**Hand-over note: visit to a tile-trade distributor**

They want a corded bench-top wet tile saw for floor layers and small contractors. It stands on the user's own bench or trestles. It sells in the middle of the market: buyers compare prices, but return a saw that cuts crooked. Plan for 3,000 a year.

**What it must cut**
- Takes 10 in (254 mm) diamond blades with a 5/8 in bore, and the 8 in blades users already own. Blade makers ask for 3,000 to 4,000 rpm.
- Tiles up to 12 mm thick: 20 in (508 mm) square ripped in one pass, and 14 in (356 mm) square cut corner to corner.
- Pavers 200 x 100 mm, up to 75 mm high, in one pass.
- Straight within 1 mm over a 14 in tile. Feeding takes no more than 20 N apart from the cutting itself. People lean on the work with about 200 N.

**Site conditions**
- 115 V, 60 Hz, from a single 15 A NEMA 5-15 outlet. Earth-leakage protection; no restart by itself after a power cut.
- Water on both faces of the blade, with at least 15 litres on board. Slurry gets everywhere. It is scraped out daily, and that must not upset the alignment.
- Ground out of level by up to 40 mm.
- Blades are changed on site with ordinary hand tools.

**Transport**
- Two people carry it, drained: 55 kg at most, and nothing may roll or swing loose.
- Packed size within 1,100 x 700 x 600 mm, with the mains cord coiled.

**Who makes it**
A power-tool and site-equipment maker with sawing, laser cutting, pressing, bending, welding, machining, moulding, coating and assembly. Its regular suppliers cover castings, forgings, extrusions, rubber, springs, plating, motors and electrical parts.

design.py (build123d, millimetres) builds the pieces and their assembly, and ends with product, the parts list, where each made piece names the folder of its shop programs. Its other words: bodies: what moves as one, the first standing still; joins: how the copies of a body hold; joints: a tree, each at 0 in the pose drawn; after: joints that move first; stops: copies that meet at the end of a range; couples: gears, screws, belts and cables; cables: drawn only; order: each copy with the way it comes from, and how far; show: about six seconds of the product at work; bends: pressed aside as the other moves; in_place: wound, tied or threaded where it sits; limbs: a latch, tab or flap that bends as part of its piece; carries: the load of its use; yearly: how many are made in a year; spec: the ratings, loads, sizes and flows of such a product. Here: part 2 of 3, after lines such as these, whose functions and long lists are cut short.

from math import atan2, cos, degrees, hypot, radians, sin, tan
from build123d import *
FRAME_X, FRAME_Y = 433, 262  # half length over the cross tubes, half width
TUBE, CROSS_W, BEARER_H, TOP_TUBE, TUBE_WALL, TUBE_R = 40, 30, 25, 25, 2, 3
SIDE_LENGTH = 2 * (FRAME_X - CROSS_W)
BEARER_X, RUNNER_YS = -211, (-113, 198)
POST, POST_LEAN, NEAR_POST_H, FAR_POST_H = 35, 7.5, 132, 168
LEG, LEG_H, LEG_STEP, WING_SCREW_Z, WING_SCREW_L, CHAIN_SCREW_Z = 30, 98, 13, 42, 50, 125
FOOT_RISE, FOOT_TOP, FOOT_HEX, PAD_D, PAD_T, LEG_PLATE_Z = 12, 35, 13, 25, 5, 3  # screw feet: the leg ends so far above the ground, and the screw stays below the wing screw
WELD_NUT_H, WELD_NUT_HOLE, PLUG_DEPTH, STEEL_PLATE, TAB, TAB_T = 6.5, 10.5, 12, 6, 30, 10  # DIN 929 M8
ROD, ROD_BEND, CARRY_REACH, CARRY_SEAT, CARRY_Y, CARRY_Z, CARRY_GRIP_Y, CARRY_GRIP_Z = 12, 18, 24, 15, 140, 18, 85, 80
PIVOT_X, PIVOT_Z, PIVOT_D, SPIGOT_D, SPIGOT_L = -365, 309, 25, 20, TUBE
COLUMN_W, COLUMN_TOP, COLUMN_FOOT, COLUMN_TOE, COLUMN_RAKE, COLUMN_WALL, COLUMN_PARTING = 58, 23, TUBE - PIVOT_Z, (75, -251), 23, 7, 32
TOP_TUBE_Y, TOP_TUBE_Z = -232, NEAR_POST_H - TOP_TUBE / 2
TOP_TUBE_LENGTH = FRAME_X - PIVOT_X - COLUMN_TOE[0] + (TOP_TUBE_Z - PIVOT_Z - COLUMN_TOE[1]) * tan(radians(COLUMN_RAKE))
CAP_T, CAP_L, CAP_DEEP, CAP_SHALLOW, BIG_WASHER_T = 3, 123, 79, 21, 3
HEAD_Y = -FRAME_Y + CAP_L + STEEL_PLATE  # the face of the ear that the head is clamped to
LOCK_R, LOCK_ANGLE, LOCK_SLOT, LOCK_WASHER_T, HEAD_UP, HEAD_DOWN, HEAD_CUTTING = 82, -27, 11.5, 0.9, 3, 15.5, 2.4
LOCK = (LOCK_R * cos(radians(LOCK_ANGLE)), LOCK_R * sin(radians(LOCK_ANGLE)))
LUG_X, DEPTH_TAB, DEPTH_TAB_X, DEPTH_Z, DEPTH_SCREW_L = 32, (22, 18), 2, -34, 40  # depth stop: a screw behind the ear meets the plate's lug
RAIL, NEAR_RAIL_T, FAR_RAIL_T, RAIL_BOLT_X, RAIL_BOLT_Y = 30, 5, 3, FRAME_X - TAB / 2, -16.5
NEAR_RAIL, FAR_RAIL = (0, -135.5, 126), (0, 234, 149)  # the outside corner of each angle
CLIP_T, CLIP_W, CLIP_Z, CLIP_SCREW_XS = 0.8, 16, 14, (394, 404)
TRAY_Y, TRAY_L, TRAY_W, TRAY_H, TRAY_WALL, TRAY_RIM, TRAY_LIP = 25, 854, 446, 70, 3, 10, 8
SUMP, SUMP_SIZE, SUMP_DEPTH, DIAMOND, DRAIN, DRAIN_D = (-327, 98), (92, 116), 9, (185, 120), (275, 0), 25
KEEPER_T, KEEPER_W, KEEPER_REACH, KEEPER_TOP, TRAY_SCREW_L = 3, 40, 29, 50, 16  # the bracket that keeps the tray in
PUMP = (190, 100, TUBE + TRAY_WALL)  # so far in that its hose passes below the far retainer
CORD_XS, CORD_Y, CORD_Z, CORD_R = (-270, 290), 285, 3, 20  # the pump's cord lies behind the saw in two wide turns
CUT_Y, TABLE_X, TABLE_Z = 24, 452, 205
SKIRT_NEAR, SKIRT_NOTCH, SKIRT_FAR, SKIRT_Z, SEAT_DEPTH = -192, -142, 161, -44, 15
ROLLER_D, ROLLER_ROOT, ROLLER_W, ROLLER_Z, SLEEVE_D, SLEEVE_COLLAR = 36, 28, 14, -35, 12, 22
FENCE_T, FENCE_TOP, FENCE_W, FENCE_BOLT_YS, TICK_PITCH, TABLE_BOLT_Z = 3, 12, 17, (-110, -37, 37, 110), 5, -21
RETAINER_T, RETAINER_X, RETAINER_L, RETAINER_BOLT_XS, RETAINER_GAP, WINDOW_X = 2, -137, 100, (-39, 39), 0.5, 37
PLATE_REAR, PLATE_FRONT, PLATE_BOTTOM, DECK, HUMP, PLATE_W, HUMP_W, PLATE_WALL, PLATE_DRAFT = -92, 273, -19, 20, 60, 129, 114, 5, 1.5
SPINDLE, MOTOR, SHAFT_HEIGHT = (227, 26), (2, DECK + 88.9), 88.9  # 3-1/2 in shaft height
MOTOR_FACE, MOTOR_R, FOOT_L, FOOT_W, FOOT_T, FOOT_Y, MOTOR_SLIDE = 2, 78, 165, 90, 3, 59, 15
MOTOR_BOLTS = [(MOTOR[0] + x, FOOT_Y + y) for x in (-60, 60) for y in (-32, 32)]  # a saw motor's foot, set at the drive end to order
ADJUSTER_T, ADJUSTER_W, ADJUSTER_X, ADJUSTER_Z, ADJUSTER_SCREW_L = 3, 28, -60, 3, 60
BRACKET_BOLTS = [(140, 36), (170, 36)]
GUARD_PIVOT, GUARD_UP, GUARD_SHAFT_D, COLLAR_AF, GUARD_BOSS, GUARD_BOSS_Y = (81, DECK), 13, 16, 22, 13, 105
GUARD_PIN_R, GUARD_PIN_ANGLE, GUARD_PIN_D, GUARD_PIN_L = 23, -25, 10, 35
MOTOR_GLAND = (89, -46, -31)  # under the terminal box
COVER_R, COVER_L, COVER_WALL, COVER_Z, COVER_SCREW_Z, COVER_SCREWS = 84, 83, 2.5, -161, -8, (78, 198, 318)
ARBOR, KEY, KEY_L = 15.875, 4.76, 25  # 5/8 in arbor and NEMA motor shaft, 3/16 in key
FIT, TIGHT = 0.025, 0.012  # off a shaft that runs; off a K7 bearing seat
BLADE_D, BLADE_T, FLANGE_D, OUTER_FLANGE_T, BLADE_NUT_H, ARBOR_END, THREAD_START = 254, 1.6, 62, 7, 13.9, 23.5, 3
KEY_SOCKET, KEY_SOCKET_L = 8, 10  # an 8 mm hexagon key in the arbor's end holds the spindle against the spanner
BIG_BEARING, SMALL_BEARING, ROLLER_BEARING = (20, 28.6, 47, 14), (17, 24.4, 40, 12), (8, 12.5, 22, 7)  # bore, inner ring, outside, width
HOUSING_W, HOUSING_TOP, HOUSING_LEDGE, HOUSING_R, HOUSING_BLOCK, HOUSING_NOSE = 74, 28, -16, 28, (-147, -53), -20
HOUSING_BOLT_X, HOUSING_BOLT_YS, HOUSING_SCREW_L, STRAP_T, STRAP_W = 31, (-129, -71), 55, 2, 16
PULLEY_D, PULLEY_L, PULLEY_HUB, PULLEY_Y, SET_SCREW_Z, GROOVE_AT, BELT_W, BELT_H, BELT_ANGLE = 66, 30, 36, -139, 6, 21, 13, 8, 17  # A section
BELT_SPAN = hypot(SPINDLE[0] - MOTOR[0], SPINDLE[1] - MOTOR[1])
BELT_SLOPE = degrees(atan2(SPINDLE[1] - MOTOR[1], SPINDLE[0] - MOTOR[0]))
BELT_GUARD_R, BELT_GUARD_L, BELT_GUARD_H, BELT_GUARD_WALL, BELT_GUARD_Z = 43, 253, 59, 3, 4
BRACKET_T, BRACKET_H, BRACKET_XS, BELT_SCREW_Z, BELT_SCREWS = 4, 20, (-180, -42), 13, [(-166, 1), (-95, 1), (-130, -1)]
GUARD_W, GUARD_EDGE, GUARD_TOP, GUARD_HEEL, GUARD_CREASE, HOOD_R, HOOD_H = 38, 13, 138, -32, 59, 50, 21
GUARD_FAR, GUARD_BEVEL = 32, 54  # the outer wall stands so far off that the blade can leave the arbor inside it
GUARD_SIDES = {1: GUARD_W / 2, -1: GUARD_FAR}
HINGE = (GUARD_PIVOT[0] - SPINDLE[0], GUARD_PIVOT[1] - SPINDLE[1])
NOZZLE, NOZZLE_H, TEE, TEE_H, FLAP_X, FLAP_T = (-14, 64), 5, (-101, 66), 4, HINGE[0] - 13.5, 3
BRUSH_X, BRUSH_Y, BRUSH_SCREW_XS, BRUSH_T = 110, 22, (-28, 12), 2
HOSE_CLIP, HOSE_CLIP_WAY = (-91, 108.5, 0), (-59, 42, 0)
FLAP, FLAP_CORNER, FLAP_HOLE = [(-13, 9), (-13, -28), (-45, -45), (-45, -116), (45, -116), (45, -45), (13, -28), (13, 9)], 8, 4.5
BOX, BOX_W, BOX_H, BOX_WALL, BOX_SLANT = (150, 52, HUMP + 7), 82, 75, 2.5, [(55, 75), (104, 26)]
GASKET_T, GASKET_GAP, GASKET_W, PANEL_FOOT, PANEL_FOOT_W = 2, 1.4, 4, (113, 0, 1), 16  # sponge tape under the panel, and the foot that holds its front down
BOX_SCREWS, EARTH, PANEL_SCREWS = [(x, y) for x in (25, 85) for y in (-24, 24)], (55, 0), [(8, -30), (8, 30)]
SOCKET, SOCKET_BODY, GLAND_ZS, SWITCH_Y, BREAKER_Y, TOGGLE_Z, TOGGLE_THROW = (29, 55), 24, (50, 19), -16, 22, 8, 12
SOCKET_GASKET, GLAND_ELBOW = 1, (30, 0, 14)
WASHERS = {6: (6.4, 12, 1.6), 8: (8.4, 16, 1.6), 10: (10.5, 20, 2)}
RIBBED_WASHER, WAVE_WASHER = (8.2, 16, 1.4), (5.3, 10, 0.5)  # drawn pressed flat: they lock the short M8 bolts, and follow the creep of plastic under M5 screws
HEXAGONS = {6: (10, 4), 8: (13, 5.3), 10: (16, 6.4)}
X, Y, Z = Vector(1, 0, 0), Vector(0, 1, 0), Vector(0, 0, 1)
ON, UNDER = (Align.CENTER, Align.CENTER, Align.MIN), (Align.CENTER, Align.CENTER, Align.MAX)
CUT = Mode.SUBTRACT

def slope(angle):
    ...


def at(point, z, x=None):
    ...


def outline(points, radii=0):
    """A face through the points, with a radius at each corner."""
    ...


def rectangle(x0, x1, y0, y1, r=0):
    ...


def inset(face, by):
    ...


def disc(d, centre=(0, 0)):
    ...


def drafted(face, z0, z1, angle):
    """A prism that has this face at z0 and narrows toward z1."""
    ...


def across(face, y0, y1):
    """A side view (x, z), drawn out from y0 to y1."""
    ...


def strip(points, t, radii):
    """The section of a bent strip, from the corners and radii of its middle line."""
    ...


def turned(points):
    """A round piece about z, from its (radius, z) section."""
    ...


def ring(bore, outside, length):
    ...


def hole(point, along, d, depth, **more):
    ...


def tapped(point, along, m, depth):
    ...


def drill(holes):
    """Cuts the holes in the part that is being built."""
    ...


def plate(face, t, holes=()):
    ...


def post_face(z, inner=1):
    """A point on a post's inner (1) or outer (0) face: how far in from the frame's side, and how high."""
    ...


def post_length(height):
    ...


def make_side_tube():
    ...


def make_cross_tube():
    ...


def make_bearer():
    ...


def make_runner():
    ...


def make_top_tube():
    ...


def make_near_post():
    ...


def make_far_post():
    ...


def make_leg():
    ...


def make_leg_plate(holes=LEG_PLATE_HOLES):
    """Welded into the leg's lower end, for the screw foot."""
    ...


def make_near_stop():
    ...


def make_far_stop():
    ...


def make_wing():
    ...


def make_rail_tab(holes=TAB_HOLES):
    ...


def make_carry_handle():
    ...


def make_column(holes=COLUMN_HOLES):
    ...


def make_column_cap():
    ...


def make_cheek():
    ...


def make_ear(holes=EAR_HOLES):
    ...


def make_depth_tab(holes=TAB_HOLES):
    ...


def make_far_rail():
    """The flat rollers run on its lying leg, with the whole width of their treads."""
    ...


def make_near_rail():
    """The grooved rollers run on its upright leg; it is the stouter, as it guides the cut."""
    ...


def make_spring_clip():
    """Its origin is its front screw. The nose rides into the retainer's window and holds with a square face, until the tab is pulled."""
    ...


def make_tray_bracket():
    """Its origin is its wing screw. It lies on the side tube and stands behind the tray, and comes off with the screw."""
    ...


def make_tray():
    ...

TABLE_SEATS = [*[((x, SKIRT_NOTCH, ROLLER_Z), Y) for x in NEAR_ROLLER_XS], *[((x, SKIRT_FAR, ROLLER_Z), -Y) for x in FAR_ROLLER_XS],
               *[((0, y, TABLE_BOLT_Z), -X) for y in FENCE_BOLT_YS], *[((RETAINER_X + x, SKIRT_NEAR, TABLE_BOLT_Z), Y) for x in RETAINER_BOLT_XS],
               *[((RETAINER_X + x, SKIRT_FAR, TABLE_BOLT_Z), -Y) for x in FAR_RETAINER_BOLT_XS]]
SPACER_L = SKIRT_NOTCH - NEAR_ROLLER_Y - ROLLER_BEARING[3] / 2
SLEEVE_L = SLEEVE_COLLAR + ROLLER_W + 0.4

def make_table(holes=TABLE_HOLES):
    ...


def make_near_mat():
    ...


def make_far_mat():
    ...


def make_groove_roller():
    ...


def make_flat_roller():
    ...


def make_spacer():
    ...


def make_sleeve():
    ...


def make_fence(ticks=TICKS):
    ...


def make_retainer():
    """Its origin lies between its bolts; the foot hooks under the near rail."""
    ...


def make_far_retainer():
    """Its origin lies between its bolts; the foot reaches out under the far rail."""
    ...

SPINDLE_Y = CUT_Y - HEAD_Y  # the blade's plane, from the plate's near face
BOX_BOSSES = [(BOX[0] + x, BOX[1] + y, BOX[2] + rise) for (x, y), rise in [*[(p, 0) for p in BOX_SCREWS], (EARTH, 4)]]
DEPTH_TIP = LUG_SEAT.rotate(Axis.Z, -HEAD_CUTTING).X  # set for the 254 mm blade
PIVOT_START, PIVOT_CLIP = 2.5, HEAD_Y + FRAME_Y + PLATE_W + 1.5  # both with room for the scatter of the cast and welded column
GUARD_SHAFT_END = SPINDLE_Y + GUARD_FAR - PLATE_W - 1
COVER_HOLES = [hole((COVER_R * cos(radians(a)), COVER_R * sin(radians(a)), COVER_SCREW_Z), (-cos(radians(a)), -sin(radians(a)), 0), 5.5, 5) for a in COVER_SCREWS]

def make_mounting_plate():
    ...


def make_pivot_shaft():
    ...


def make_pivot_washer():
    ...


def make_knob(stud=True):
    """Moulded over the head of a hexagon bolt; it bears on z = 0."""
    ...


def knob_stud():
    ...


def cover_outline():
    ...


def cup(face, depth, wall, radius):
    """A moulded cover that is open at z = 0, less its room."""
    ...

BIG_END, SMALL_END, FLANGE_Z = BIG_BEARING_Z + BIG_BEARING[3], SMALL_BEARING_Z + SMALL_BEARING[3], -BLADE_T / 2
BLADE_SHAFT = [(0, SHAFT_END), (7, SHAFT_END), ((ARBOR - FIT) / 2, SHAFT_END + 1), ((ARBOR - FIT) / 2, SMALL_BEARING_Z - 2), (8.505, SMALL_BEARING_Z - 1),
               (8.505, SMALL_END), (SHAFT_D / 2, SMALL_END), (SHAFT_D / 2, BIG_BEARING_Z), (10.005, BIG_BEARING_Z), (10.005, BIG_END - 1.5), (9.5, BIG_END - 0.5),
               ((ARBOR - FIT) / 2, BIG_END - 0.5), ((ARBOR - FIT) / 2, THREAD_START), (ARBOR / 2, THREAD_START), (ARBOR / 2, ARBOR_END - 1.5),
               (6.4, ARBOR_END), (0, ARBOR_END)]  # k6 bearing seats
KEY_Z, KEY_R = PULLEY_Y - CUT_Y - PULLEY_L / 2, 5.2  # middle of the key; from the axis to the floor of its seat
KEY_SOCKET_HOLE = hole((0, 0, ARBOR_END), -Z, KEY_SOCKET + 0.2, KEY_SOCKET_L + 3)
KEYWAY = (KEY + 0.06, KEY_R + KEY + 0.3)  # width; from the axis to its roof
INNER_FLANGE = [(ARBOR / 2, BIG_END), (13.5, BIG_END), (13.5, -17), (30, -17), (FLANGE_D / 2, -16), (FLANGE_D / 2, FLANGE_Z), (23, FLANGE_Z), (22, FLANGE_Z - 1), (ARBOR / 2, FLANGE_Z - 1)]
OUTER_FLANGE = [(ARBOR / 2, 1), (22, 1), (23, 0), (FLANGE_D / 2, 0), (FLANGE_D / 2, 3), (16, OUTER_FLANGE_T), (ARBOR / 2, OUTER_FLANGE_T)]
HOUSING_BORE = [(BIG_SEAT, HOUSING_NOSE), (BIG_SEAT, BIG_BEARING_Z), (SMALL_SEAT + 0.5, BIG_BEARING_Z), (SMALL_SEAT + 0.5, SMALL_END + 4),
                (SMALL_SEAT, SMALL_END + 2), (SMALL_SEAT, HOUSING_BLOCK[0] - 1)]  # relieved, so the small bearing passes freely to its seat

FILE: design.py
HOUSING_CLIP = (49.5, 1.85)  # DIN 472 groove
HOUSING_HOLES = [hole((x, y, HOUSING_TOP), -Z, 6.6, HOUSING_TOP - HOUSING_LEDGE + 2) for y in HOUSING_BOLT_YS for x in (-HOUSING_BOLT_X, HOUSING_BOLT_X)]
STRAP_EAR = HOUSING_LEDGE - STRAP_T / 2  # the ears seat on the ledge, so the screws clamp through solid metal

STRAP_HOLES = [hole((x, 0, HOUSING_LEDGE), -Z, 6.6, 4) for x in (-HOUSING_BOLT_X, HOUSING_BOLT_X)]
PULLEY_HOLES = [tapped((PULLEY_HUB / 2, 0, SET_SCREW_Z), -X, 6, 10)]
PULLEY_ROOT = PULLEY_D / 2 - BELT_H - 3
PULLEY = [(ARBOR / 2, 0), (PULLEY_HUB / 2 - 0.5, 0), (PULLEY_HUB / 2, 0.5), (PULLEY_HUB / 2, 2 * GROOVE_AT - PULLEY_L), (PULLEY_D / 2, 2 * GROOVE_AT - PULLEY_L),
          *[(r, GROOVE_AT + s * (BELT_W / 2 - (PULLEY_D / 2 - r) * slope(BELT_ANGLE))) for r, s in ((PULLEY_D / 2, -1), (PULLEY_ROOT, -1), (PULLEY_ROOT, 1), (PULLEY_D / 2, 1))],
          (PULLEY_D / 2, PULLEY_L), (ARBOR / 2, PULLEY_L)]
BRACKET_Y = BELT_GUARD_R - BELT_GUARD_WALL - 0.4
BRACKET_HOLES = [tapped((x, side * BRACKET_Y, BELT_SCREW_Z), -side * Y, 4, 6) for x, side in BELT_SCREWS]
BRACKET_HOLES += [hole((Vector(p) - Vector(SPINDLE)).rotate(Axis.Z, -BELT_SLOPE), Z, 9, BRACKET_T + 3) for p in BRACKET_BOLTS]
BELT_GUARD_HOLES = [hole((x, side * BELT_GUARD_R, BELT_SCREW_Z - BELT_GUARD_Z), -side * Y, 4.5, 5) for x, side in BELT_SCREWS]


def keyseat(z):
    with BuildPart() as seat:
        with BuildSketch(Plane((KEY_R, 0, z), x_dir=Z, z_dir=X)):
            SlotOverall(KEY_L, KEY)
        extrude(amount=KEY)
    return seat.part


def make_blade_shaft():
    with BuildPart() as shaft:
        add(turned(BLADE_SHAFT))
        add([keyseat(KEY_Z), Pos(0, 0, ARBOR_END - KEY_SOCKET_L) * hexagon(KEY_SOCKET, KEY_SOCKET_L)], mode=CUT)
        drill([KEY_SOCKET_HOLE])
    return shaft.part


def make_inner_flange():
    return turned(INNER_FLANGE)


def make_outer_flange():
    return turned(OUTER_FLANGE)


def housing_casting():
    """Lies along y, with stock on the top and the nose."""
    start, end = HOUSING_BLOCK
    plan = rectangle(-HOUSING_W / 2, HOUSING_W / 2, start, end, 3)
    with BuildPart() as casting:
        add([drafted(plan, 0, HOUSING_TOP + 1, 1.5), drafted(plan, 0, HOUSING_LEDGE, 1.5)])
        for z in (-HOUSING_W, HOUSING_W):
            add(across(disc(2 * HOUSING_R), start, 0) & drafted(rectangle(-HOUSING_W / 2, HOUSING_W / 2, start, HOUSING_NOSE + 2), 0, z, 1.5))
    return casting.part


def make_bearing_housing():
    groove, width = HOUSING_CLIP
    bore = turned([(0, 0), (HOUSING_R + 1, 0), (HOUSING_R + 1, HOUSING_NOSE), *HOUSING_BORE, (0, HOUSING_BORE[-1][1])]) + Pos(0, 0, BIG_END) * ring(0, groove, width)
    with BuildPart() as housing:
        add(housing_casting())
        split(bisect_by=Plane.XY.offset(HOUSING_TOP), keep=Keep.BOTTOM)
        add(Rot(-90, 0, 0) * bore, mode=CUT)
        drill(HOUSING_HOLES)
    return housing.part


def make_strap(holes=STRAP_HOLES):
    r = HOUSING_R + 0.5 + STRAP_T / 2
    apex = -r / cos(radians(45))
    knee, end = STRAP_EAR - apex, HOUSING_BOLT_X + 7
    with BuildPart() as strap:
        section = strip([(-end, STRAP_EAR), (-knee, STRAP_EAR), (0, apex), (knee, STRAP_EAR), (end, STRAP_EAR)], STRAP_T, [1.5 * STRAP_T, r, 1.5 * STRAP_T])
        add(across(section, -STRAP_W / 2, STRAP_W / 2))
        drill(holes)
    return strap.part


def make_pulley():
    with BuildPart() as pulley:
        add(turned(PULLEY))
        add(drafted(rectangle(0, KEYWAY[1], -KEYWAY[0] / 2, KEYWAY[0] / 2), 0, PULLEY_L, 0), mode=CUT)
        drill(PULLEY_HOLES)
    return pulley.part


def make_guard_bracket(holes=BRACKET_HOLES):
    """Its web runs on round the blade shaft and shuts the back of the belt guard."""
    (rear, front), neck = BRACKET_XS, BRACKET_Y - 2 * BRACKET_T
    with BuildPart() as bracket:
        with BuildSketch(Plane.YZ.offset(rear)):
            for t, mode in ((0, Mode.ADD), (BRACKET_T, CUT)):
                y, r = BRACKET_Y - t, 2 * BRACKET_T - t
                add(outline([(-y, BRACKET_H), (-y, t), (y, t), (y, BRACKET_H)], [0, r, r, 0]), mode=mode)
        extrude(amount=front - rear)
        with BuildSketch():
            add([rectangle(front, 0, -neck, neck), rectangle(front + BRACKET_T, 0, -BRACKET_Y, BRACKET_Y)])
            add(disc(2 * BRACKET_Y) & rectangle(0, 50, -50, 50))
            Circle(ARBOR / 2 + 2, mode=CUT)
        extrude(amount=BRACKET_T)
        drill(holes)
    return bracket.part


def make_belt_guard(holes=BELT_GUARD_HOLES):
    with BuildSketch() as plan:
        SlotCenterPoint((-BELT_GUARD_L / 2, 0), (0, 0), 2 * BELT_GUARD_R)
    skin, room = cup(plan.face(), BELT_GUARD_H - 3, BELT_GUARD_WALL, 4)
    crown, hollow = cup(inset(plan.face(), 4), BELT_GUARD_H, BELT_GUARD_WALL, 3.2)
    with BuildPart() as guard:
        add([skin, crown])
        add([room, hollow], mode=CUT)
        for x, d in ((0, 64), (-BELT_GUARD_L, 52)):
            add(drafted(disc(d, (x, 0)), BELT_GUARD_H, BELT_GUARD_H + 1.2, 10))
            add(drafted(disc(d - 4, (x, 0)), BELT_GUARD_H - BELT_GUARD_WALL, BELT_GUARD_H - BELT_GUARD_WALL + 1.2, 30), mode=CUT)
        drill(holes)
    return guard.part


# ---- Blade guard
GUARD_HOLES = [hole((*HINGE, GUARD_W / 2), -Z, GUARD_SHAFT_D, GUARD_W / 2 + GUARD_FAR + 2), tapped((*TEE, GUARD_W / 2 + TEE_H), -Z, 6, 12), tapped((FLAP_X, HINGE[1], 0), X, 4, 8),
               tapped(HOSE_CLIP, -Vector(HOSE_CLIP_WAY), 4, 7),
               *[tapped((*NOZZLE, side * (z + NOZZLE_H)), -side * Z, 8, 13) for side, z in GUARD_SIDES.items()],
               *[tapped((BRUSH_X + x, BRUSH_Y, side * z), -side * Z, 3, 6) for x in BRUSH_SCREW_XS for side, z in GUARD_SIDES.items()]]


def guard_swell(nose, crown, z):
    """From z outward, the far side of the guard leans in from its front and top."""
    face = outline([nose, crown, (-220, crown[1]), (-220, -120), (nose[0] + 3, -120)])
    return drafted(face, z, 25, 0) + drafted(face, z, -GUARD_FAR - 1, GUARD_BEVEL)

def guard_pocket():
    """The room for the blade and its nut, which a slide forms from below."""
    roof = GUARD_TOP - 4
    side = outline([(159, -80), (156.5, 56), (52, roof), (-68, roof), (-108.5, 77), (-132, 21), (-133, -12), (-154, -28), (-156, -80)], [0, 36, 26, 16, 36, 36, 8, 0, 0])
    end = outline([(2 - GUARD_FAR, -80), (17.5, -80), (12, roof), (5.7 - GUARD_FAR, roof)])
    pocket = (drafted(side, -40, 20, 0) & Solid.extrude(Plane.ZY.offset(-200) * end, X * -400)).solid()
    pocket = pocket.fillet(2, [e for e in pocket.edges() if e.center().Z > 10 and e.center().Y > -79])
    return pocket & guard_swell((158, 56.5), (52.5, roof + 1), -13)

def make_blade_guard(holes=GUARD_HOLES):
    low, high, half, play = HINGE[1] - 12.5, HINGE[1] + 12.5, GUARD_W / 2, degrees(0.4 / GUARD_PIN_R)
    side = outline([(161, GUARD_EDGE), (161, 58), (53, GUARD_TOP), (-70, GUARD_TOP), (-112, 79), (-136, 22), (-137, high), (FLAP_X, high), (FLAP_X, low), (-105, low), (-75, GUARD_EDGE)],
                   [5, 40, 30, 20, 40, 40, 4, 11, 11, 10, 10])
    heel = outline([(-137, HINGE[1]), (-138, GUARD_HEEL), (-116, GUARD_HEEL), (-98, HINGE[1])], [0, 8, 10, 0])
    lean = outline([(GUARD_CREASE, half), (GUARD_TOP - 8, half - 3), (GUARD_TOP + 2, half - 8), (GUARD_TOP + 2, half)])
    with BuildSketch() as hood:
        Circle(HOOD_R + 5)
        add(outline([(-70, GUARD_EDGE), (0, GUARD_EDGE), (0, -8), (70, -8), (70, 70), (-70, 70)]), mode=Mode.INTERSECT)
    with BuildPart() as guard:
        add(drafted(side, 0, half, 1.5))
        chamfer(guard.edges().group_by(Axis.Z)[-1], 2)
        extrude(Plane.YZ * lean, 200, both=True, mode=CUT)
        add(drafted(side, 0, -GUARD_FAR, 1.5) & guard_swell((162, 58.5), (53.5, GUARD_TOP + 1), -15))
        add([drafted(hood.face(), half - 5, half + HOOD_H, 1.5), drafted(heel, half - 5, half, 1.5)])
        add(drafted(outline([(-24, 0), (24, 0), (36, 20), (-36, 20)], [6, 6, 0, 0]), 6 - GUARD_FAR, -GUARD_FAR, 1.5))  # reaches down over the blade nut
        add(drafted(disc(13.3, TEE), half - 2, half + TEE_H, 5))
        for way, z in GUARD_SIDES.items():
            add(Pos(NOZZLE) * drafted(rectangle(-7.5, 7.5, -8.5, 8.5, 2.5), way * (z - 1), way * (z + NOZZLE_H), 8))
            add([drafted(disc(GUARD_SHAFT_D - 0.6, HINGE), way * z, 0, 1.5), drafted(disc(6.3, NOZZLE), way * (z + NOZZLE_H), 0, 2)], mode=CUT)
        add(guard_pocket(), mode=CUT)
        add([drafted(disc(4.5, TEE), half + TEE_H, 0, 2), drafted(disc(2 * HOOD_R + 2), half + HOOD_H, 0, 2)], mode=CUT)
        with BuildSketch(Plane((*HINGE, half))):  # for the stop pin
            SlotArc(Edge.make_circle(GUARD_PIN_R, start_angle=GUARD_PIN_ANGLE - GUARD_UP + play, end_angle=GUARD_PIN_ANGLE - play), GUARD_PIN_D + 0.8)
        extrude(amount=-half, mode=CUT)
        drill(holes)
    return guard.part


def make_flap():
    return plate(outline(FLAP, FLAP_CORNER), FLAP_T, [hole((0, 0, 0), Z, FLAP_HOLE, FLAP_T)])


# ---- Switch box
BOX_DRAFT, PANEL_BEND = 1, 8
SLANT_MID = (Vector(BOX_SLANT[0]) + Vector(BOX_SLANT[1])) / 2
PANEL_IN_BOX = Pos(SLANT_MID.X, 0, SLANT_MID.Y) * Rot(0, 45, 0)
GLAND_SEATS = [at(((BOX_H - z) * slope(BOX_DRAFT), 0, z), (-1, 0, -slope(BOX_DRAFT)), Y) for z in GLAND_ZS]
SOCKET_SEAT = at((SOCKET[0], (BOX_H - SOCKET[1]) * slope(BOX_DRAFT) - BOX_W / 2, SOCKET[1]), (0, -1, -slope(BOX_DRAFT)), X)
BOX_HOLES = [hole(seat.position, (1, 0, slope(BOX_DRAFT)), 16.5, 4) for seat in GLAND_SEATS]
PANEL_SEATS = [*[Pos(x, y, BOX_H + BOX_WALL) for x, y in PANEL_SCREWS], Pos(PANEL_FOOT) * Pos(0, 0, BOX_WALL)]
PANEL_HOLES = [hole((PANEL_IN_BOX.inverse() * seat).position, (1, 0, -1), d, 4) for seat, d in zip(PANEL_SEATS, (3.8, 3.8, 4.5))]


def box_tub(wall):
    return drafted(rectangle(wall, BOX_SLANT[1][0] - 0.7 - wall, wall - BOX_W / 2, BOX_W / 2 - wall, 4 - wall), BOX_H, wall, BOX_DRAFT)


def panel_line(out, z):
    """The panel's underside down to z, moved so far outward."""
    (knee, top), (front, low), corner = *BOX_SLANT, out * slope(22.5)
    return [(0, top + out), (knee + corner, top + out), (front + out, low + corner), (front + out, z)]


def under_panel(gap, reach=50):
    """All that lies this far or further below the panel."""
    (_, top), knee, bend, (front, low) = panel_line(-gap, 20)
    side = outline([(-reach, top), knee, bend, (front, low), (front + reach, low), (front + reach, -reach), (-reach, -reach)], [0, PANEL_BEND - gap, PANEL_BEND - gap, 0, 0, 0, 0])
    return across(side, -BOX_W - reach, BOX_W + reach)


def socket_window():
    return Pos(SOCKET[0], 6 - BOX_W / 2, SOCKET[1]) * Rot(-90, 0, 0) * drafted(rectangle(*[s * (SOCKET_BODY / 2 + 1.2) for s in (-1, 1, -1, 1)], 1), -60, 0, 1)


def make_switch_box(holes=BOX_HOLES):
    with BuildPart() as box:
        add((box_tub(0) - box_tub(BOX_WALL)) & under_panel(GASKET_GAP))
        for (x, y), side in zip(PANEL_SCREWS, (-1, 1)):  # the rear corners are set in under the screw bosses
            add(drafted(rectangle(-5, x + 8.5, y - side * 8.5, y + side * 20, 4), 1, BOX_H - GASKET_GAP, 1) & box_tub(0))
            add(drafted(rectangle(-5, x + 6.2, y - side * 6, y + side * 7.2, 2), 0, BOX_H - GASKET_GAP - BOX_WALL, 0.6), mode=CUT)
            add([drafted(disc(7.5, (x, y)), BOX_H - BOX_WALL, z, 1) for z in (BOX_H - 14, BOX_H)])  # the panel seats on the bosses, which sets the gasket's squeeze
            add(drafted(disc(2.8, (x, y)), BOX_H, BOX_H - 12, 0.5), mode=CUT)
        add(socket_window(), mode=CUT)
        drill([*[hole((*p, 0), Z, 5.5, BOX_WALL) for p in BOX_SCREWS], hole((*EARTH, 0), Z, 13, BOX_WALL), *holes])
    return box.part


def make_switch_panel(holes=PANEL_HOLES):
    """Its origin is the middle of the slanted face's underside."""
    out, low = BOX_WALL / 2, PANEL_FOOT[2]
    foot = across(rectangle(BOX_SLANT[1][0] + out, PANEL_FOOT[0] + 6, low, low + BOX_WALL), -PANEL_FOOT_W / 2, PANEL_FOOT_W / 2)
    with BuildPart() as panel:
        add(PANEL_IN_BOX.inverse() * (across(strip(panel_line(out, low), BOX_WALL, PANEL_BEND + out), -BOX_W, BOX_W) + foot))
        add(drafted(rectangle(-BOX_W, BOX_W, -BOX_W / 2, BOX_W / 2), BOX_WALL, -BOX_H, 0.6), mode=Mode.INTERSECT)
        drill([hole((0, y, 0), Z, 12.5, BOX_WALL) for y in (SWITCH_Y, BREAKER_Y)] + list(holes))
    return panel.part


# ---- Bought parts
def hexagon(af, h):
    with BuildPart() as piece:
        with BuildSketch():
            RegularPolygon(af / 2, 6, major_radius=False)
        extrude(amount=h)
    return piece.part


def shank(d, length):
    return turned([(0, 0), (d / 2, 0), (d / 2, 0.6 - length), (d / 2 - 0.6, -length), (0, -length)])


def hex_bolt(d, length):
    return hexagon(*HEXAGONS[d]) + shank(d, length)


def nut(d, af, h):
    return hexagon(af, h) - ring(0, d, h)


def washer(d):
    return ring(*WASHERS[d])


def cap_screw(length):
    return ring(0, 10, 6) + shank(6, length) - Pos(0, 0, 2.7) * hexagon(5, 4)


def set_screw(length):
    return shank(6, length) - Pos(0, 0, -3) * hexagon(3, 3)


def pan_screw(d, length):
    r, h = {3: (2.8, 2.4), 3.5: (3.3, 2.6), 4: (4, 3.1), 4.2: (4, 3.5), 5: (4.75, 3.7)}[d]
    with BuildPart() as screw:
        add([turned([(0, 0), (r, 0), (r, 0.45 * h), (0.6 * r, h), (0, h)]), shank(d, length)])
        with Locations((0, 0, h)):
            Box(r, 0.9, h / 2, align=UNDER, mode=CUT)
            Box(0.9, r, h / 2, align=UNDER, mode=CUT)
    return screw.part


def inner_ring(bore, race, outside, width):
    return ring(bore, race, width)


def outer_ring(bore, race, outside, width):
    r, lip, seal = outside / 2, outside / 2 - (outside - bore) / 8, race / 2 + 0.05
    return turned([(seal, 0.3), (lip, 0.3), (lip, 0), (r, 0), (r, width), (lip, width), (lip, width - 0.3), (seal, width - 0.3)])


def circlip(bore, outside, t):
    return ring(bore, outside, t) - drafted(outline([(0, 0), (40, -8), (40, 8)]), 0, t, 0)


def tube_plug(w, h):
    face = rectangle(TUBE_WALL - w / 2, w / 2 - TUBE_WALL, TUBE_WALL - h / 2, h / 2 - TUBE_WALL, TUBE_R - TUBE_WALL)
    return drafted(face, 0, -PLUG_DEPTH, 0) - drafted(inset(face, 2), -2, -PLUG_DEPTH, 0)


def wing_screw(length):
    wings = outline([(-5, 2), (-15, 8), (-19, 20), (-10, 20), (-4, 9), (4, 9), (10, 20), (19, 20), (15, 8), (5, 2)], [0, 3, 3, 3, 0, 0, 3, 3, 3, 0])
    return drafted(disc(16), 0, 10, 8) + across(wings, -1.5, 1.5) + shank(8, length)


def screw_foot():
    """Its pad swivels on the screw, and lies flat under the leaning leg."""
    pad = Rot(POST_LEAN, 0, 0) * ring(0, PAD_D, PAD_T)
    return pad + Pos(0, 0, PAD_T - 2) * hexagon(FOOT_HEX, FOOT_RISE + 1 - PAD_T) + Pos(0, 0, 2) * Rot(180, 0, 0) * shank(10, FOOT_TOP - 2)


def motor_stator():
    """About its shaft, from the drive end face; the fan end is at -z."""
    foot, middle = -SHAFT_HEIGHT, MOTOR_FACE - FOOT_Y
    with BuildPart() as motor:
        add(turned([(8, 0), (MOTOR_R - 5, 0), (MOTOR_R, -4), (MOTOR_R, -11), (MOTOR_R - 1, -11), (MOTOR_R - 1, -13), (MOTOR_R, -13),
                    (MOTOR_R, COVER_Z + 5), (MOTOR_R - 2, COVER_Z + 5), (MOTOR_R - 2, COVER_Z - 14), (8, COVER_Z - 14)]))
        for a in COVER_SCREWS:  # the cooling air leaves the fan cover between these lugs
            add(Rot(0, 0, a - 5) * Solid.revolve(Plane.XZ * rectangle(MOTOR_R - 3, COVER_R - 2.8, COVER_Z - 14, COVER_Z + 5), 10, Axis.Z))
        add(drafted(inset(cover_outline(), COVER_R - MOTOR_R + 2.5), COVER_Z, COVER_Z - 3, 0))  # keeps fingers out of the cover's hump
        for a in (20, 40, 60, 80):  # cooling ribs, each with a rounded nose
            add(Rot(0, 0, a) * Solid.revolve(Plane.XZ * rectangle(MOTOR_R - 1, MOTOR_R + 3, -150, -20), 17, Axis.Z))
            add(Rot(0, 0, a + 8.5) * drafted(disc(30, (MOTOR_R - 12.5, 0)), -20, -14, 5))
        for a, start in ((120, -23), (168, -16)):  # capacitor covers, with the heads of their screws
            add(Rot(0, 0, a) * at((MOTOR_R - 1, 0, start + 3), X) * drafted(disc(8), 0, 6, 10))
            cover = drafted(outline([(65, -26), (121, -20), (121, 20), (65, 26)], [0, 19, 19, 0]), start, start - 97, 0)
            add(Rot(0, 0, a) * cover.fillet(5, [e for end in (0, -1) for e in cover.edges().group_by(Axis.Z)[end] if e.center().X > 66]))
        box = Solid.make_box(40, 66, 62, Plane((60, -33, -77)))  # terminal box
        add([box.fillet(10, box.edges().group_by(Axis.X)[-1] + box.edges().filter_by(Axis.X)), Solid.make_box(20, 74, 68, Plane((60, -37, -80)))])
        add(at(MOTOR_GLAND, Y) * ring(0, 17, 24))
        add(drafted(rectangle(-FOOT_L / 2, FOOT_L / 2, foot, foot + FOOT_T), middle - FOOT_W / 2, middle + FOOT_W / 2, 0))
        add(drafted(rectangle(-35, 35, foot, -60), middle - FOOT_W / 2, middle + FOOT_W / 2, 0))
        with BuildSketch(Plane.XZ.offset(SHAFT_HEIGHT)):
            with Locations([(x - MOTOR[0], MOTOR_FACE - y) for x, y in MOTOR_BOLTS]):
                SlotCenterToCenter(2 * MOTOR_SLIDE, 8.7)
        extrude(amount=-FOOT_T, mode=CUT)
        with PolarLocations(66, 4, 45):  # tie bolts
            add(drafted(disc(10), 0, 1.5, 20))
        drill([hole(h["at"] + Z * COVER_Z, h["along"], 5, 12) for h in COVER_HOLES])
    return motor.part


def motor_rotor():
    fan = COVER_Z - 24
    with BuildPart() as rotor:
        add(drafted(disc(ARBOR - FIT), 47.6, fan - 30, 0))
        add(drafted(disc(130), fan, fan - 3, 0))
        with Locations((0, 0, fan - 3)), PolarLocations(42, 8):
            Box(44, 2, 24, align=UNDER)
        add(keyseat(HEAD_Y + MOTOR_FACE - PULLEY_Y + PULLEY_L / 2), mode=CUT)
    return rotor.part


def belt():
    inner, half = PULLEY_D / 2 - BELT_H, BELT_W / 2 - BELT_H * slope(BELT_ANGLE)
    section = Plane.YZ * outline([(inner, -half), (PULLEY_D / 2, -BELT_W / 2), (PULLEY_D / 2, BELT_W / 2), (inner, half)])
    run = Solid.revolve(section, 180, -Axis.Z) + Solid.extrude(section, X * -BELT_SPAN)
    return run + Pos(-BELT_SPAN) * Rot(0, 0, 180) * run


def blade():
    r, core, rim = BLADE_D / 2, BLADE_T / 2, 1.1
    return turned([(ARBOR / 2, -core), (r - 7, -core), (r - 7, -rim), (r, -rim), (r, rim), (r - 7, rim), (r - 7, core), (ARBOR / 2, core)])


def brush():
    """Its origin is the middle between its screws."""
    span = (BRUSH_SCREW_XS[1] - BRUSH_SCREW_XS[0]) / 2
    with BuildPart() as piece:
        with BuildSketch():
            add([rectangle(-span - 6, span + 6, -12, 5, 3), rectangle(-span - 20, span + 20, -16, -10)])
            with Locations((0, -24)), GridLocations(6, 0, 13, 1):
                Rectangle(4, 18)
        extrude(amount=BRUSH_T)
        drill([hole((x, 0, 0), Z, 3.4, 3) for x in (-span, span)])
    return piece.part


def fitting(barbs, spigot, open_spigot):
    """A hose fitting that stands on z = 0, with a barb at each of these angles."""
    with BuildPart() as piece:
        add([ring(0, 12, 13), drafted(disc(spigot), 0, -8, 0)])
        arms = [Rot(0, 0, a) * at((0, 0, 7), X) for a in barbs]
        add([arm * turned([(0, 0), (3.2, 0), (3.2, 13), (3.8, 13), (2.8, 19), (0, 19)]) for arm in arms])
        add([arm * Pos(0, 0, -2) * ring(0, 4, 21) for arm in arms], mode=CUT)
        if open_spigot:
            add(drafted(disc(4.2), 9.5, -8, 0), mode=CUT)
    return piece.part


def hose_clip():
    """Its collar tightens on the guard's edge."""
    return drafted(disc(4), -4, 0, 0) + ring(0, 9, 2) + at((-3, 0, 7), X) * ring(9, 13, 6)


def pump():
    with BuildPart() as piece:
        body = Solid.make_box(70, 52, 54, Plane((-35, -26, 3)))
        add(body.fillet(8, body.edges()))
        with GridLocations(40, 24, 2, 2):  # suction feet
            Cone(7, 4, 4, align=ON)
        add([at((35, 0, 24), X) * ring(0, 38, 16), at((22, 0, 50), Z) * ring(0, 7, 22)])
        drill([hole((51, 0, 24), -X, 12, 32), hole((22, 0, 72), -Z, 4.5, 48)])
    return piece.part


def drain_plug():
    r = DRAIN_D / 2
    lip = r + 0.7  # the hollow shank is squeezed by 13%, and its bead snaps under the floor
    return turned([(0, 0), (8, 0), (8, -9), (r - 1, -9), (lip + 0.8, -4.5), (lip, -TRAY_WALL - 0.2), (lip, 0), (r + 4, 0), (r + 4, 3), (4, 3), (5, 14), (0, 14)])


def mains_plug(length, half, height):
    """NEMA 5-15P, lying on its side; the cord leaves along -x."""
    with BuildPart() as plug:
        add(drafted(outline([(0, -6), (20, -half), (length, -half), (length, half), (20, half), (0, 6)], 3), 0, height, 0))
        with Locations([(length + 8, y, 8) for y in (-6.35, 6.35)]):
            Box(16, 1.5, 6.3)
        add(at((length, 0, 19.9), X) * ring(0, 4.8, 21))
    return plug.part


def terminals(points, z):
    return [Solid.make_box(6.3, 0.8, 7, Plane((x - 3.15, y - 0.4, z - 7))) for x, y in points]


SWITCH_TABS, BREAKER_TABS, SOCKET_TABS = [(x, y) for x in (-9, 9) for y in (-6, 6)] + [(0, 0)], [(-8, 0), (8, 0)], [(-6, 5), (6, 5), (0, -6)]
SWITCH_DEPTH, BREAKER_DEPTH, SOCKET_DEPTH = 20, 26, 16


def toggle():
    return Solid.make_sphere(3.5) + turned([(0, 0), (2, 0), (2, 6), (2.4, 15), (1.8, 17), (0, 17)])


def switch_body():
    with BuildPart() as body:
        Box(30, 20, SWITCH_DEPTH, align=UNDER)
        add([ring(0, 12, 11), *terminals(SWITCH_TABS, -SWITCH_DEPTH)])
        lever = [(Rot(0, 0, a) * Pos(side * 2, y)).position for a, side, y in ((TOGGLE_THROW, -1, 0), (TOGGLE_THROW, -1, 9), (-TOGGLE_THROW, 1, 9), (-TOGGLE_THROW, 1, 0))]
        add([Pos(0, 0, TOGGLE_Z) * s for s in (Solid.make_sphere(3.55), across(outline(lever), -2.1, 2.1))], mode=CUT)
    return body.part


def toggle_boot():
    """Screws onto the switch's bush."""
    skin, room = [across(outline([(-3.5 - t, 4), (3.5 + t, 4), (6.3 + t, 19 + t), (-6.3 - t, 19 + t)], [0, 0, 2 + t, 2 + t]), -2.7 - t, 2.7 + t) for t in (1, 0)]
    return hexagon(15, 5.7) + skin - room - ring(0, 12, 4.5)


def panel_gasket():
    """Drawn at its free thickness; the rim of the box presses 30% into it."""
    half, front = BOX_W / 2 - 0.6, BOX_SLANT[1][0]
    frame = rectangle(0, front + 1, -half, half) - rectangle(GASKET_W, front - GASKET_W - 3, GASKET_W - half, half - GASKET_W)
    return (under_panel(0) - under_panel(GASKET_T)) & Solid.extrude(Pos(0, 0, 21) * frame.face(), Z * BOX_H)


def socket_gasket():
    return drafted(rectangle(-16, 16, -16, 16, 2), 0, -SOCKET_GASKET, 0) - Box(SOCKET_BODY, SOCKET_BODY, 4)


def switch_guard():
    cheek = outline([(-18, 0), (18, 0), (5, 19), (-5, 19)], [0, 0, 4, 4])
    return plate(rectangle(-18, 18, -15, 15), 1, [hole((0, 0, 0), Z, 12.2, 1)]) + across(cheek, -15, -14) + across(cheek, 14, 15)


def breaker():
    return drafted(rectangle(-14, 14, -7, 7), 0, -BREAKER_DEPTH, 0) + ring(0, 12, 10) + ring(0, 7, 16) + terminals(BREAKER_TABS, -BREAKER_DEPTH)


def breaker_boot():
    return hexagon(19, 6) + turned([(0, 0), (8, 0), (8, 19), (6, 22), (0, 22)]) - ring(0, 12, 11) - ring(0, 8, 18)


def socket():
    """NEMA 5-15R, snapped into its window."""
    half, barb = SOCKET_BODY / 2, -BOX_WALL - 0.7 * SOCKET_GASKET - 0.1
    with BuildPart() as piece:
        add([drafted(rectangle(-16, 16, -16, 16, 2), 0, 2.5, 0), drafted(rectangle(-half, half, -half, half, 1), 0, -SOCKET_DEPTH, 0), *terminals(SOCKET_TABS, -SOCKET_DEPTH)])
        add(across(outline([(-half - 0.8, barb), (half + 0.8, barb), (half, -9), (-half, -9)]), -4, 4))
        with Locations([(x, 4, 2.5) for x in (-6.35, 6.35)]):
            Box(2, 8, 16, align=UNDER, mode=CUT)
        drill([hole((0, -7.9, 2.5), -Z, 5.2, 16)])
    return piece.part


def ring_terminal():
    return plate(rectangle(-4.5, 4.5, -4.5, 8, 4), 0.8, [hole((0, 0, 0), Z, 5.3, 1)]) + across(disc(6, (0, 3.1)), 6.5, 15)


def gland():
    """An elbow; the cable leaves along x."""
    reach, _, rise = GLAND_ELBOW
    arm = at((0, 0, rise), X)
    with BuildPart() as piece:
        add([turned([(0, -8), (8, -8), (8, 0), (7.6, 0), (7.6, rise + 8), (0, rise + 8)]), hexagon(19, 3)])
        add(arm * turned([(0, 0), (7, 0), (7, 11), (10.6, 11), (10.6, reach - 6), (7.6, reach), (0, reach)]))
        drill([hole((0, 0, -8), Z, 9, rise + 13), hole(GLAND_ELBOW, -X, 8.9, reach)])
    return piece.part


# ---- Places
FACING, AWAY = Rot(90, 0, 0), Rot(-90, 0, 0)  # z toward the near side, with x and y as in the side view; z toward the far side
HALVES = [Rot(0, 0, 0), Rot(0, 0, 180)]
POSTS = [half * Pos(x, post_face(0)[0] / 2 - FRAME_Y) * Rot(-POST_LEAN, 0, 0) for half, way in zip(HALVES, (1, -1)) for x in (way * (FRAME_X + POST / 2), -way * (FRAME_X + POST / 2))]

POST_TOPS = [post * Pos(0, 0, post_length(h) - 2.3) for post, h in zip(POSTS, (NEAR_POST_H, NEAR_POST_H, FAR_POST_H, FAR_POST_H))]
LEG_PLAY = (POST - LEG) / 2 - TUBE_WALL
LEG_FEET = [post * Pos(0, LEG_PLAY, LEG_PLAY * slope(POST_LEAN)) for post in POSTS]
WELD_NUTS = [post * at((0, -POST / 2, WING_SCREW_Z), -Y, X) for post in POSTS]
CROSS_TUBES = [half * at((FRAME_X - CROSS_W / 2, FRAME_Y, TUBE / 2), -Y, X) for half in HALVES]
STOP_XS = (FRAME_X, -FRAME_X - STEEL_PLATE)

RAIL_FEET = [Pos(corner) * Pos(x, RAIL_BOLT_Y) for corner in (NEAR_RAIL, FAR_RAIL) for x in (RAIL_BOLT_X, -RAIL_BOLT_X)]
RAIL_SEATS = [foot * Pos(0, 0, t) for foot, t in zip(RAIL_FEET, 2 * [NEAR_RAIL_T] + 2 * [FAR_RAIL_T])]
CLIP_AT = Pos(NEAR_RAIL) * Pos(CLIP_SCREW_XS[1], -NEAR_RAIL_T, CLIP_Z)
TRAY_NUT = at((0, FRAME_Y, TUBE / 2), Y, X)
CHAIN_SEAT = POSTS[2] * at((0, POST / 2, CHAIN_SCREW_Z), Y, -Z)
COLUMN_AT, TRAY_AT, TABLE_AT = Pos(PIVOT_X, -FRAME_Y, PIVOT_Z), Pos(0, TRAY_Y, TUBE), Pos(TABLE_X, CUT_Y, TABLE_Z)
SEATS = [TABLE_AT * at(point, -way) for point, way in TABLE_SEATS]
NEAR_AXLES, FAR_AXLES, FENCE_SEATS, RETAINER_SEATS = SEATS[:2], SEATS[2:4], SEATS[4:8], SEATS[8:]
HEAD_AT = Pos(PIVOT_X, HEAD_Y, PIVOT_Z)
SIDE_AT = HEAD_AT * FACING
DEPTH_AT = HEAD_AT * at((DEPTH_TAB_X, DEPTH_TAB[0] / 2, DEPTH_Z), -X, Y)
MOTOR_AT = SIDE_AT * Pos(*MOTOR, -MOTOR_FACE)
BLADE_AT = HEAD_AT * Pos(SPINDLE[0], SPINDLE_Y, SPINDLE[1])
SHAFT_AT, GUARD_AT = BLADE_AT * AWAY, BLADE_AT * FACING
BELT_AT = SIDE_AT * Pos(SPINDLE) * Rot(0, 0, BELT_SLOPE)
PULLEYS = [SIDE_AT * Pos(*axis, HEAD_Y - PULLEY_Y) for axis in (MOTOR, SPINDLE)]
GUARD_SHAFT_AT = HEAD_AT * Pos(GUARD_PIVOT[0], PLATE_W, GUARD_PIVOT[1]) * AWAY
KNOB_SEATS = [SIDE_AT * Pos(*LOCK, STEEL_PLATE + LOCK_WASHER_T), GUARD_SHAFT_AT * Pos(0, 0, GUARD_SHAFT_END + 1)]
KNOBS = [seat * Pos(0, 0, WASHERS[10][2]) for seat in KNOB_SEATS]
COVER_SEATS = [MOTOR_AT * Pos(0, 0, COVER_Z) * at(h["at"] + h["along"] * 0.06, -h["along"]) for h in COVER_HOLES]
BELT_SEATS = [BELT_AT * at((x, side * (BELT_GUARD_R - (BELT_SCREW_Z - BELT_GUARD_Z - 6) * slope(1)), BELT_SCREW_Z), side * Y) for x, side in BELT_SCREWS]
# The adjuster's screw clamps nothing: it draws the motor back, and carries only the belt's pull
ADJUSTER_SEAT = HEAD_AT * at((PLATE_REAR + (ADJUSTER_Z - 6 - PLATE_BOTTOM) * slope(PLATE_DRAFT), FOOT_Y, ADJUSTER_Z), -X)
BRUSHES = [GUARD_AT * at((BRUSH_X + sum(BRUSH_SCREW_XS) / 2, BRUSH_Y, side * z), side * Z, side * X) for side, z in GUARD_SIDES.items()]
ELBOWS = [GUARD_AT * at((*NOZZLE, side * (GUARD_SIDES[side] + NOZZLE_H)), side * Z, way) for side, way in ((1, -X), (-1, Y))]
TEE_AT = GUARD_AT * Pos(*TEE, GUARD_W / 2 + TEE_H) * Rot(0, 0, 10)
HOSE_CLIP_AT = GUARD_AT * at(HOSE_CLIP, HOSE_CLIP_WAY, -Z)  # its eye lies across the guard's edge, so the hose crosses in one arch and doesn't kink
FLAP_AT = GUARD_AT * at((FLAP_X, HINGE[1], 0), -X, Z)
BOX_AT = HEAD_AT * Pos(BOX)
PANEL_AT = BOX_AT * PANEL_IN_BOX
SWITCH_AT, BREAKER_AT, SOCKET_AT = PANEL_AT * Pos(0, SWITCH_Y), PANEL_AT * Pos(0, BREAKER_Y), BOX_AT * SOCKET_SEAT * Pos(0, 0, 0.7 * SOCKET_GASKET)
GLANDS, EARTH_AT = [BOX_AT * seat for seat in GLAND_SEATS], HEAD_AT * Pos(BOX_BOSSES[-1])
PLUGS = [Pos(-520, 320) * Rot(0, 0, 30), Pos(CORD_XS[0], CORD_Y + 4 * CORD_R) * Rot(0, 0, 180)]


def up(z):
    return Pos(0, 0, z)


if __name__ == "__main__":
    m8, m4, big, small, little = washer(8), ring(4.3, 12, 1), BIG_BEARING, SMALL_BEARING, ROLLER_BEARING
    ribbed, wave, serrated = ring(*RIBBED_WASHER), ring(*WAVE_WASHER), ring(10.5, 18, LOCK_WASHER_T)
    assembly = Compound(children=[
        *[at((-SIDE_LENGTH / 2, side * (FRAME_Y - TUBE / 2), TUBE / 2), X, Y) * make_side_tube() for side in (-1, 1)],  # Side tube
        *[place * make_cross_tube() for place in CROSS_TUBES],  # Cross tube
        at((BEARER_X, FRAME_Y - TUBE, TUBE - BEARER_H / 2), -Y, X) * make_bearer(),  # Bearer-1
        *[at((BEARER_X + CROSS_W / 2, y, TUBE - BEARER_H / 2), X, Y) * make_runner() for y in RUNNER_YS],  # Runner
        at((FRAME_X - TOP_TUBE_LENGTH, TOP_TUBE_Y, TOP_TUBE_Z), X, Y) * make_top_tube(),  # Top tube-1
        *[place * make_near_post() for place in POSTS[:2]],  # Near post
        *[place * make_far_post() for place in POSTS[2:]],  # Far post
        *[place * up(FOOT_RISE) * make_leg() for place in LEG_FEET],  # Leg
        *[place * up(FOOT_RISE + LEG_PLATE_Z) * make_leg_plate() for place in LEG_FEET],  # Leg plate
        *[place * screw_foot() for place in LEG_FEET],  # Screw foot
        *[place * nut(8, 14, WELD_NUT_H) for place in (*WELD_NUTS, TRAY_NUT)],  # Weld nut
        *[place * up(WING_SCREW_L - POST + 2 * TUBE_WALL) * Rot(0, 0, 25) * wing_screw(WING_SCREW_L) for place in WELD_NUTS],  # Wing screw
        *[place * tube_plug(POST, POST) for place in POST_TOPS],  # Post plug
        *[place * end * tube_plug(CROSS_W, TUBE) for place in CROSS_TUBES for end in (Rot(180, 0, 0), up(2 * FRAME_Y))],  # Tube plug
        *[at((x, -FRAME_Y, 0), X, Y) * make_near_stop() for x in STOP_XS],  # Near stop
        *[at((x + STEEL_PLATE, FRAME_Y, 0), -X, -Y) * make_far_stop() for x in STOP_XS],  # Far stop
        *[at((x + STEEL_PLATE, FRAME_Y, 0), -X, -Y) * make_wing() for x in STOP_XS],  # Wing
        *[foot * up(-TAB_T) * make_rail_tab() for foot in RAIL_FEET],  # Rail tab
        *[half * Pos(FRAME_X, 0, CARRY_Z) * make_carry_handle() for half in HALVES],  # Carry handle
        COLUMN_AT * FACING * up(-TUBE) * make_column(),  # Column-1
        COLUMN_AT * FACING * up(-CAP_L) * make_column_cap(),  # Column cap-1
        COLUMN_AT * FACING * at((-COLUMN_W / 2, 0, -CAP_L), -X, Z) * make_cheek(),  # Cheek-1
        SIDE_AT * make_ear(),  # Ear-1
        DEPTH_AT * up(-TAB_T) * make_depth_tab(),  # Depth tab-1
        DEPTH_AT * nut(8, 13, 6.8),  # Depth nut-1
        DEPTH_AT * up(DEPTH_TAB_X + DEPTH_SCREW_L - DEPTH_TIP) * hex_bolt(8, DEPTH_SCREW_L),  # Depth screw-1
        CHAIN_SEAT * plate(rectangle(-5, 22, -4, 4, 3.5), 0.8, [hole((x, 0, 0), Z, 4.4, 1) for x in (0, 17)]),  # Chain tab-1
        CHAIN_SEAT * up(0.8) * pan_screw(4.2, 9.5),  # Chain screw-1
        Pos(NEAR_RAIL) * make_near_rail(),  # Near rail-1
        Pos(FAR_RAIL) * make_far_rail(),  # Far rail-1
        *[seat * ribbed for seat in RAIL_SEATS],  # Rail washer
        *[seat * up(RIBBED_WASHER[2]) * hex_bolt(8, 16) for seat in RAIL_SEATS],  # Rail bolt
        CLIP_AT * make_spring_clip(),  # Spring clip-1
        *[Pos(NEAR_RAIL) * at((x, -NEAR_RAIL_T - CLIP_T, CLIP_Z), -Y) * pan_screw(4, 12) for x in CLIP_SCREW_XS],  # Clip screw
        *[Pos(NEAR_RAIL) * at((x, 0, CLIP_Z), Y, Z) * nut(4, 7, 5) for x in CLIP_SCREW_XS],  # Clip nut
        TRAY_AT * make_tray(),  # Tray-1
        Pos(0, FRAME_Y + WELD_NUT_H, TUBE / 2) * make_tray_bracket(),  # Tray bracket-1
        TRAY_NUT * up(WELD_NUT_H + KEEPER_T) * wing_screw(TRAY_SCREW_L),  # Tray screw-1
        TRAY_AT * Pos(*DRAIN, TRAY_WALL) * drain_plug(),  # Drain plug-1
        Pos(PUMP) * pump(),  # Pump-1
        PLUGS[0] * mains_plug(95, 23, 34),  # Mains plug-1
        PLUGS[1] * mains_plug(42, 14, 24),  # Pump plug-1
        TABLE_AT * make_table(),  # Table-1
        TABLE_AT * make_near_mat(),  # Near mat-1
        TABLE_AT * make_far_mat(),  # Far mat-1
        *[axle * make_spacer() for axle in NEAR_AXLES],  # Spacer
        *[axle * up(SPACER_L) * inner_ring(*little) for axle in NEAR_AXLES],  # Roller inner ring
        *[axle * up(SPACER_L) * outer_ring(*little) for axle in NEAR_AXLES],  # Roller outer ring
        *[axle * up(SPACER_L + little[3] / 2) * make_groove_roller() for axle in NEAR_AXLES],  # Groove roller
        *[axle * up(SPACER_L + little[3]) * hex_bolt(8, 35) for axle in NEAR_AXLES],  # Near axle
        *[axle * make_sleeve() for axle in FAR_AXLES],  # Sleeve
        *[axle * up(SLEEVE_COLLAR + 0.2) * make_flat_roller() for axle in FAR_AXLES],  # Flat roller
        *[axle * up(SLEEVE_L) * m8 for axle in FAR_AXLES],  # Axle washer
        *[axle * up(SLEEVE_L + 1.6) * hex_bolt(8, 50) for axle in FAR_AXLES],  # Far axle
        TABLE_AT * make_fence(),  # Fence-1
        *[seat * up(FENCE_T) * ribbed for seat in FENCE_SEATS],  # Fence washer
        *[seat * up(FENCE_T + RIBBED_WASHER[2]) * hex_bolt(8, 16) for seat in FENCE_SEATS],  # Fence bolt
        TABLE_AT * Pos(RETAINER_X, SKIRT_NEAR, TABLE_BOLT_Z) * make_retainer(),  # Retainer-1
        TABLE_AT * Pos(RETAINER_X, SKIRT_FAR, TABLE_BOLT_Z) * make_far_retainer(),  # Far retainer-1
        *[seat * up(RETAINER_T) * ribbed for seat in RETAINER_SEATS],  # Retainer washer
        *[seat * up(RETAINER_T + RIBBED_WASHER[2]) * hex_bolt(8, 16) for seat in RETAINER_SEATS],  # Retainer bolt
        COLUMN_AT * AWAY * make_pivot_shaft(),  # Pivot shaft-1
        COLUMN_AT * FACING * make_pivot_washer(),  # Pivot washer-1
        COLUMN_AT * FACING * up(BIG_WASHER_T) * serrated,  # Pivot lock washer-1
        COLUMN_AT * FACING * up(BIG_WASHER_T + LOCK_WASHER_T) * hex_bolt(10, 25),  # Pivot bolt-1
        COLUMN_AT * AWAY * up(PIVOT_CLIP + 0.05) * circlip(23.9, 30, 1.2),  # Pivot circlip-1
        HEAD_AT * make_mounting_plate(),  # Mounting plate-1
        KNOB_SEATS[0] * up(-LOCK_WASHER_T) * serrated,  # Knob lock washer-1
        *[seat * washer(10) for seat in KNOB_SEATS],  # Knob washer
        *[place * make_knob() for place in KNOBS],  # Knob
        *[place * knob_stud() for place in KNOBS],  # Knob stud
        MOTOR_AT * motor_stator(),  # Motor-1
        MOTOR_AT * motor_rotor(),  # Rotor-1
        *[HEAD_AT * at((x, y, DECK - PLATE_WALL), -Z) * hex_bolt(8, 20) for x, y in MOTOR_BOLTS],  # Motor bolt
        *[HEAD_AT * Pos(x, y, DECK + FOOT_T) * m8 for x, y in MOTOR_BOLTS],  # Motor washer
        *[HEAD_AT * Pos(x, y, DECK + FOOT_T + 1.6) * nut(8, 13, 9.2) for x, y in MOTOR_BOLTS],  # Motor nut
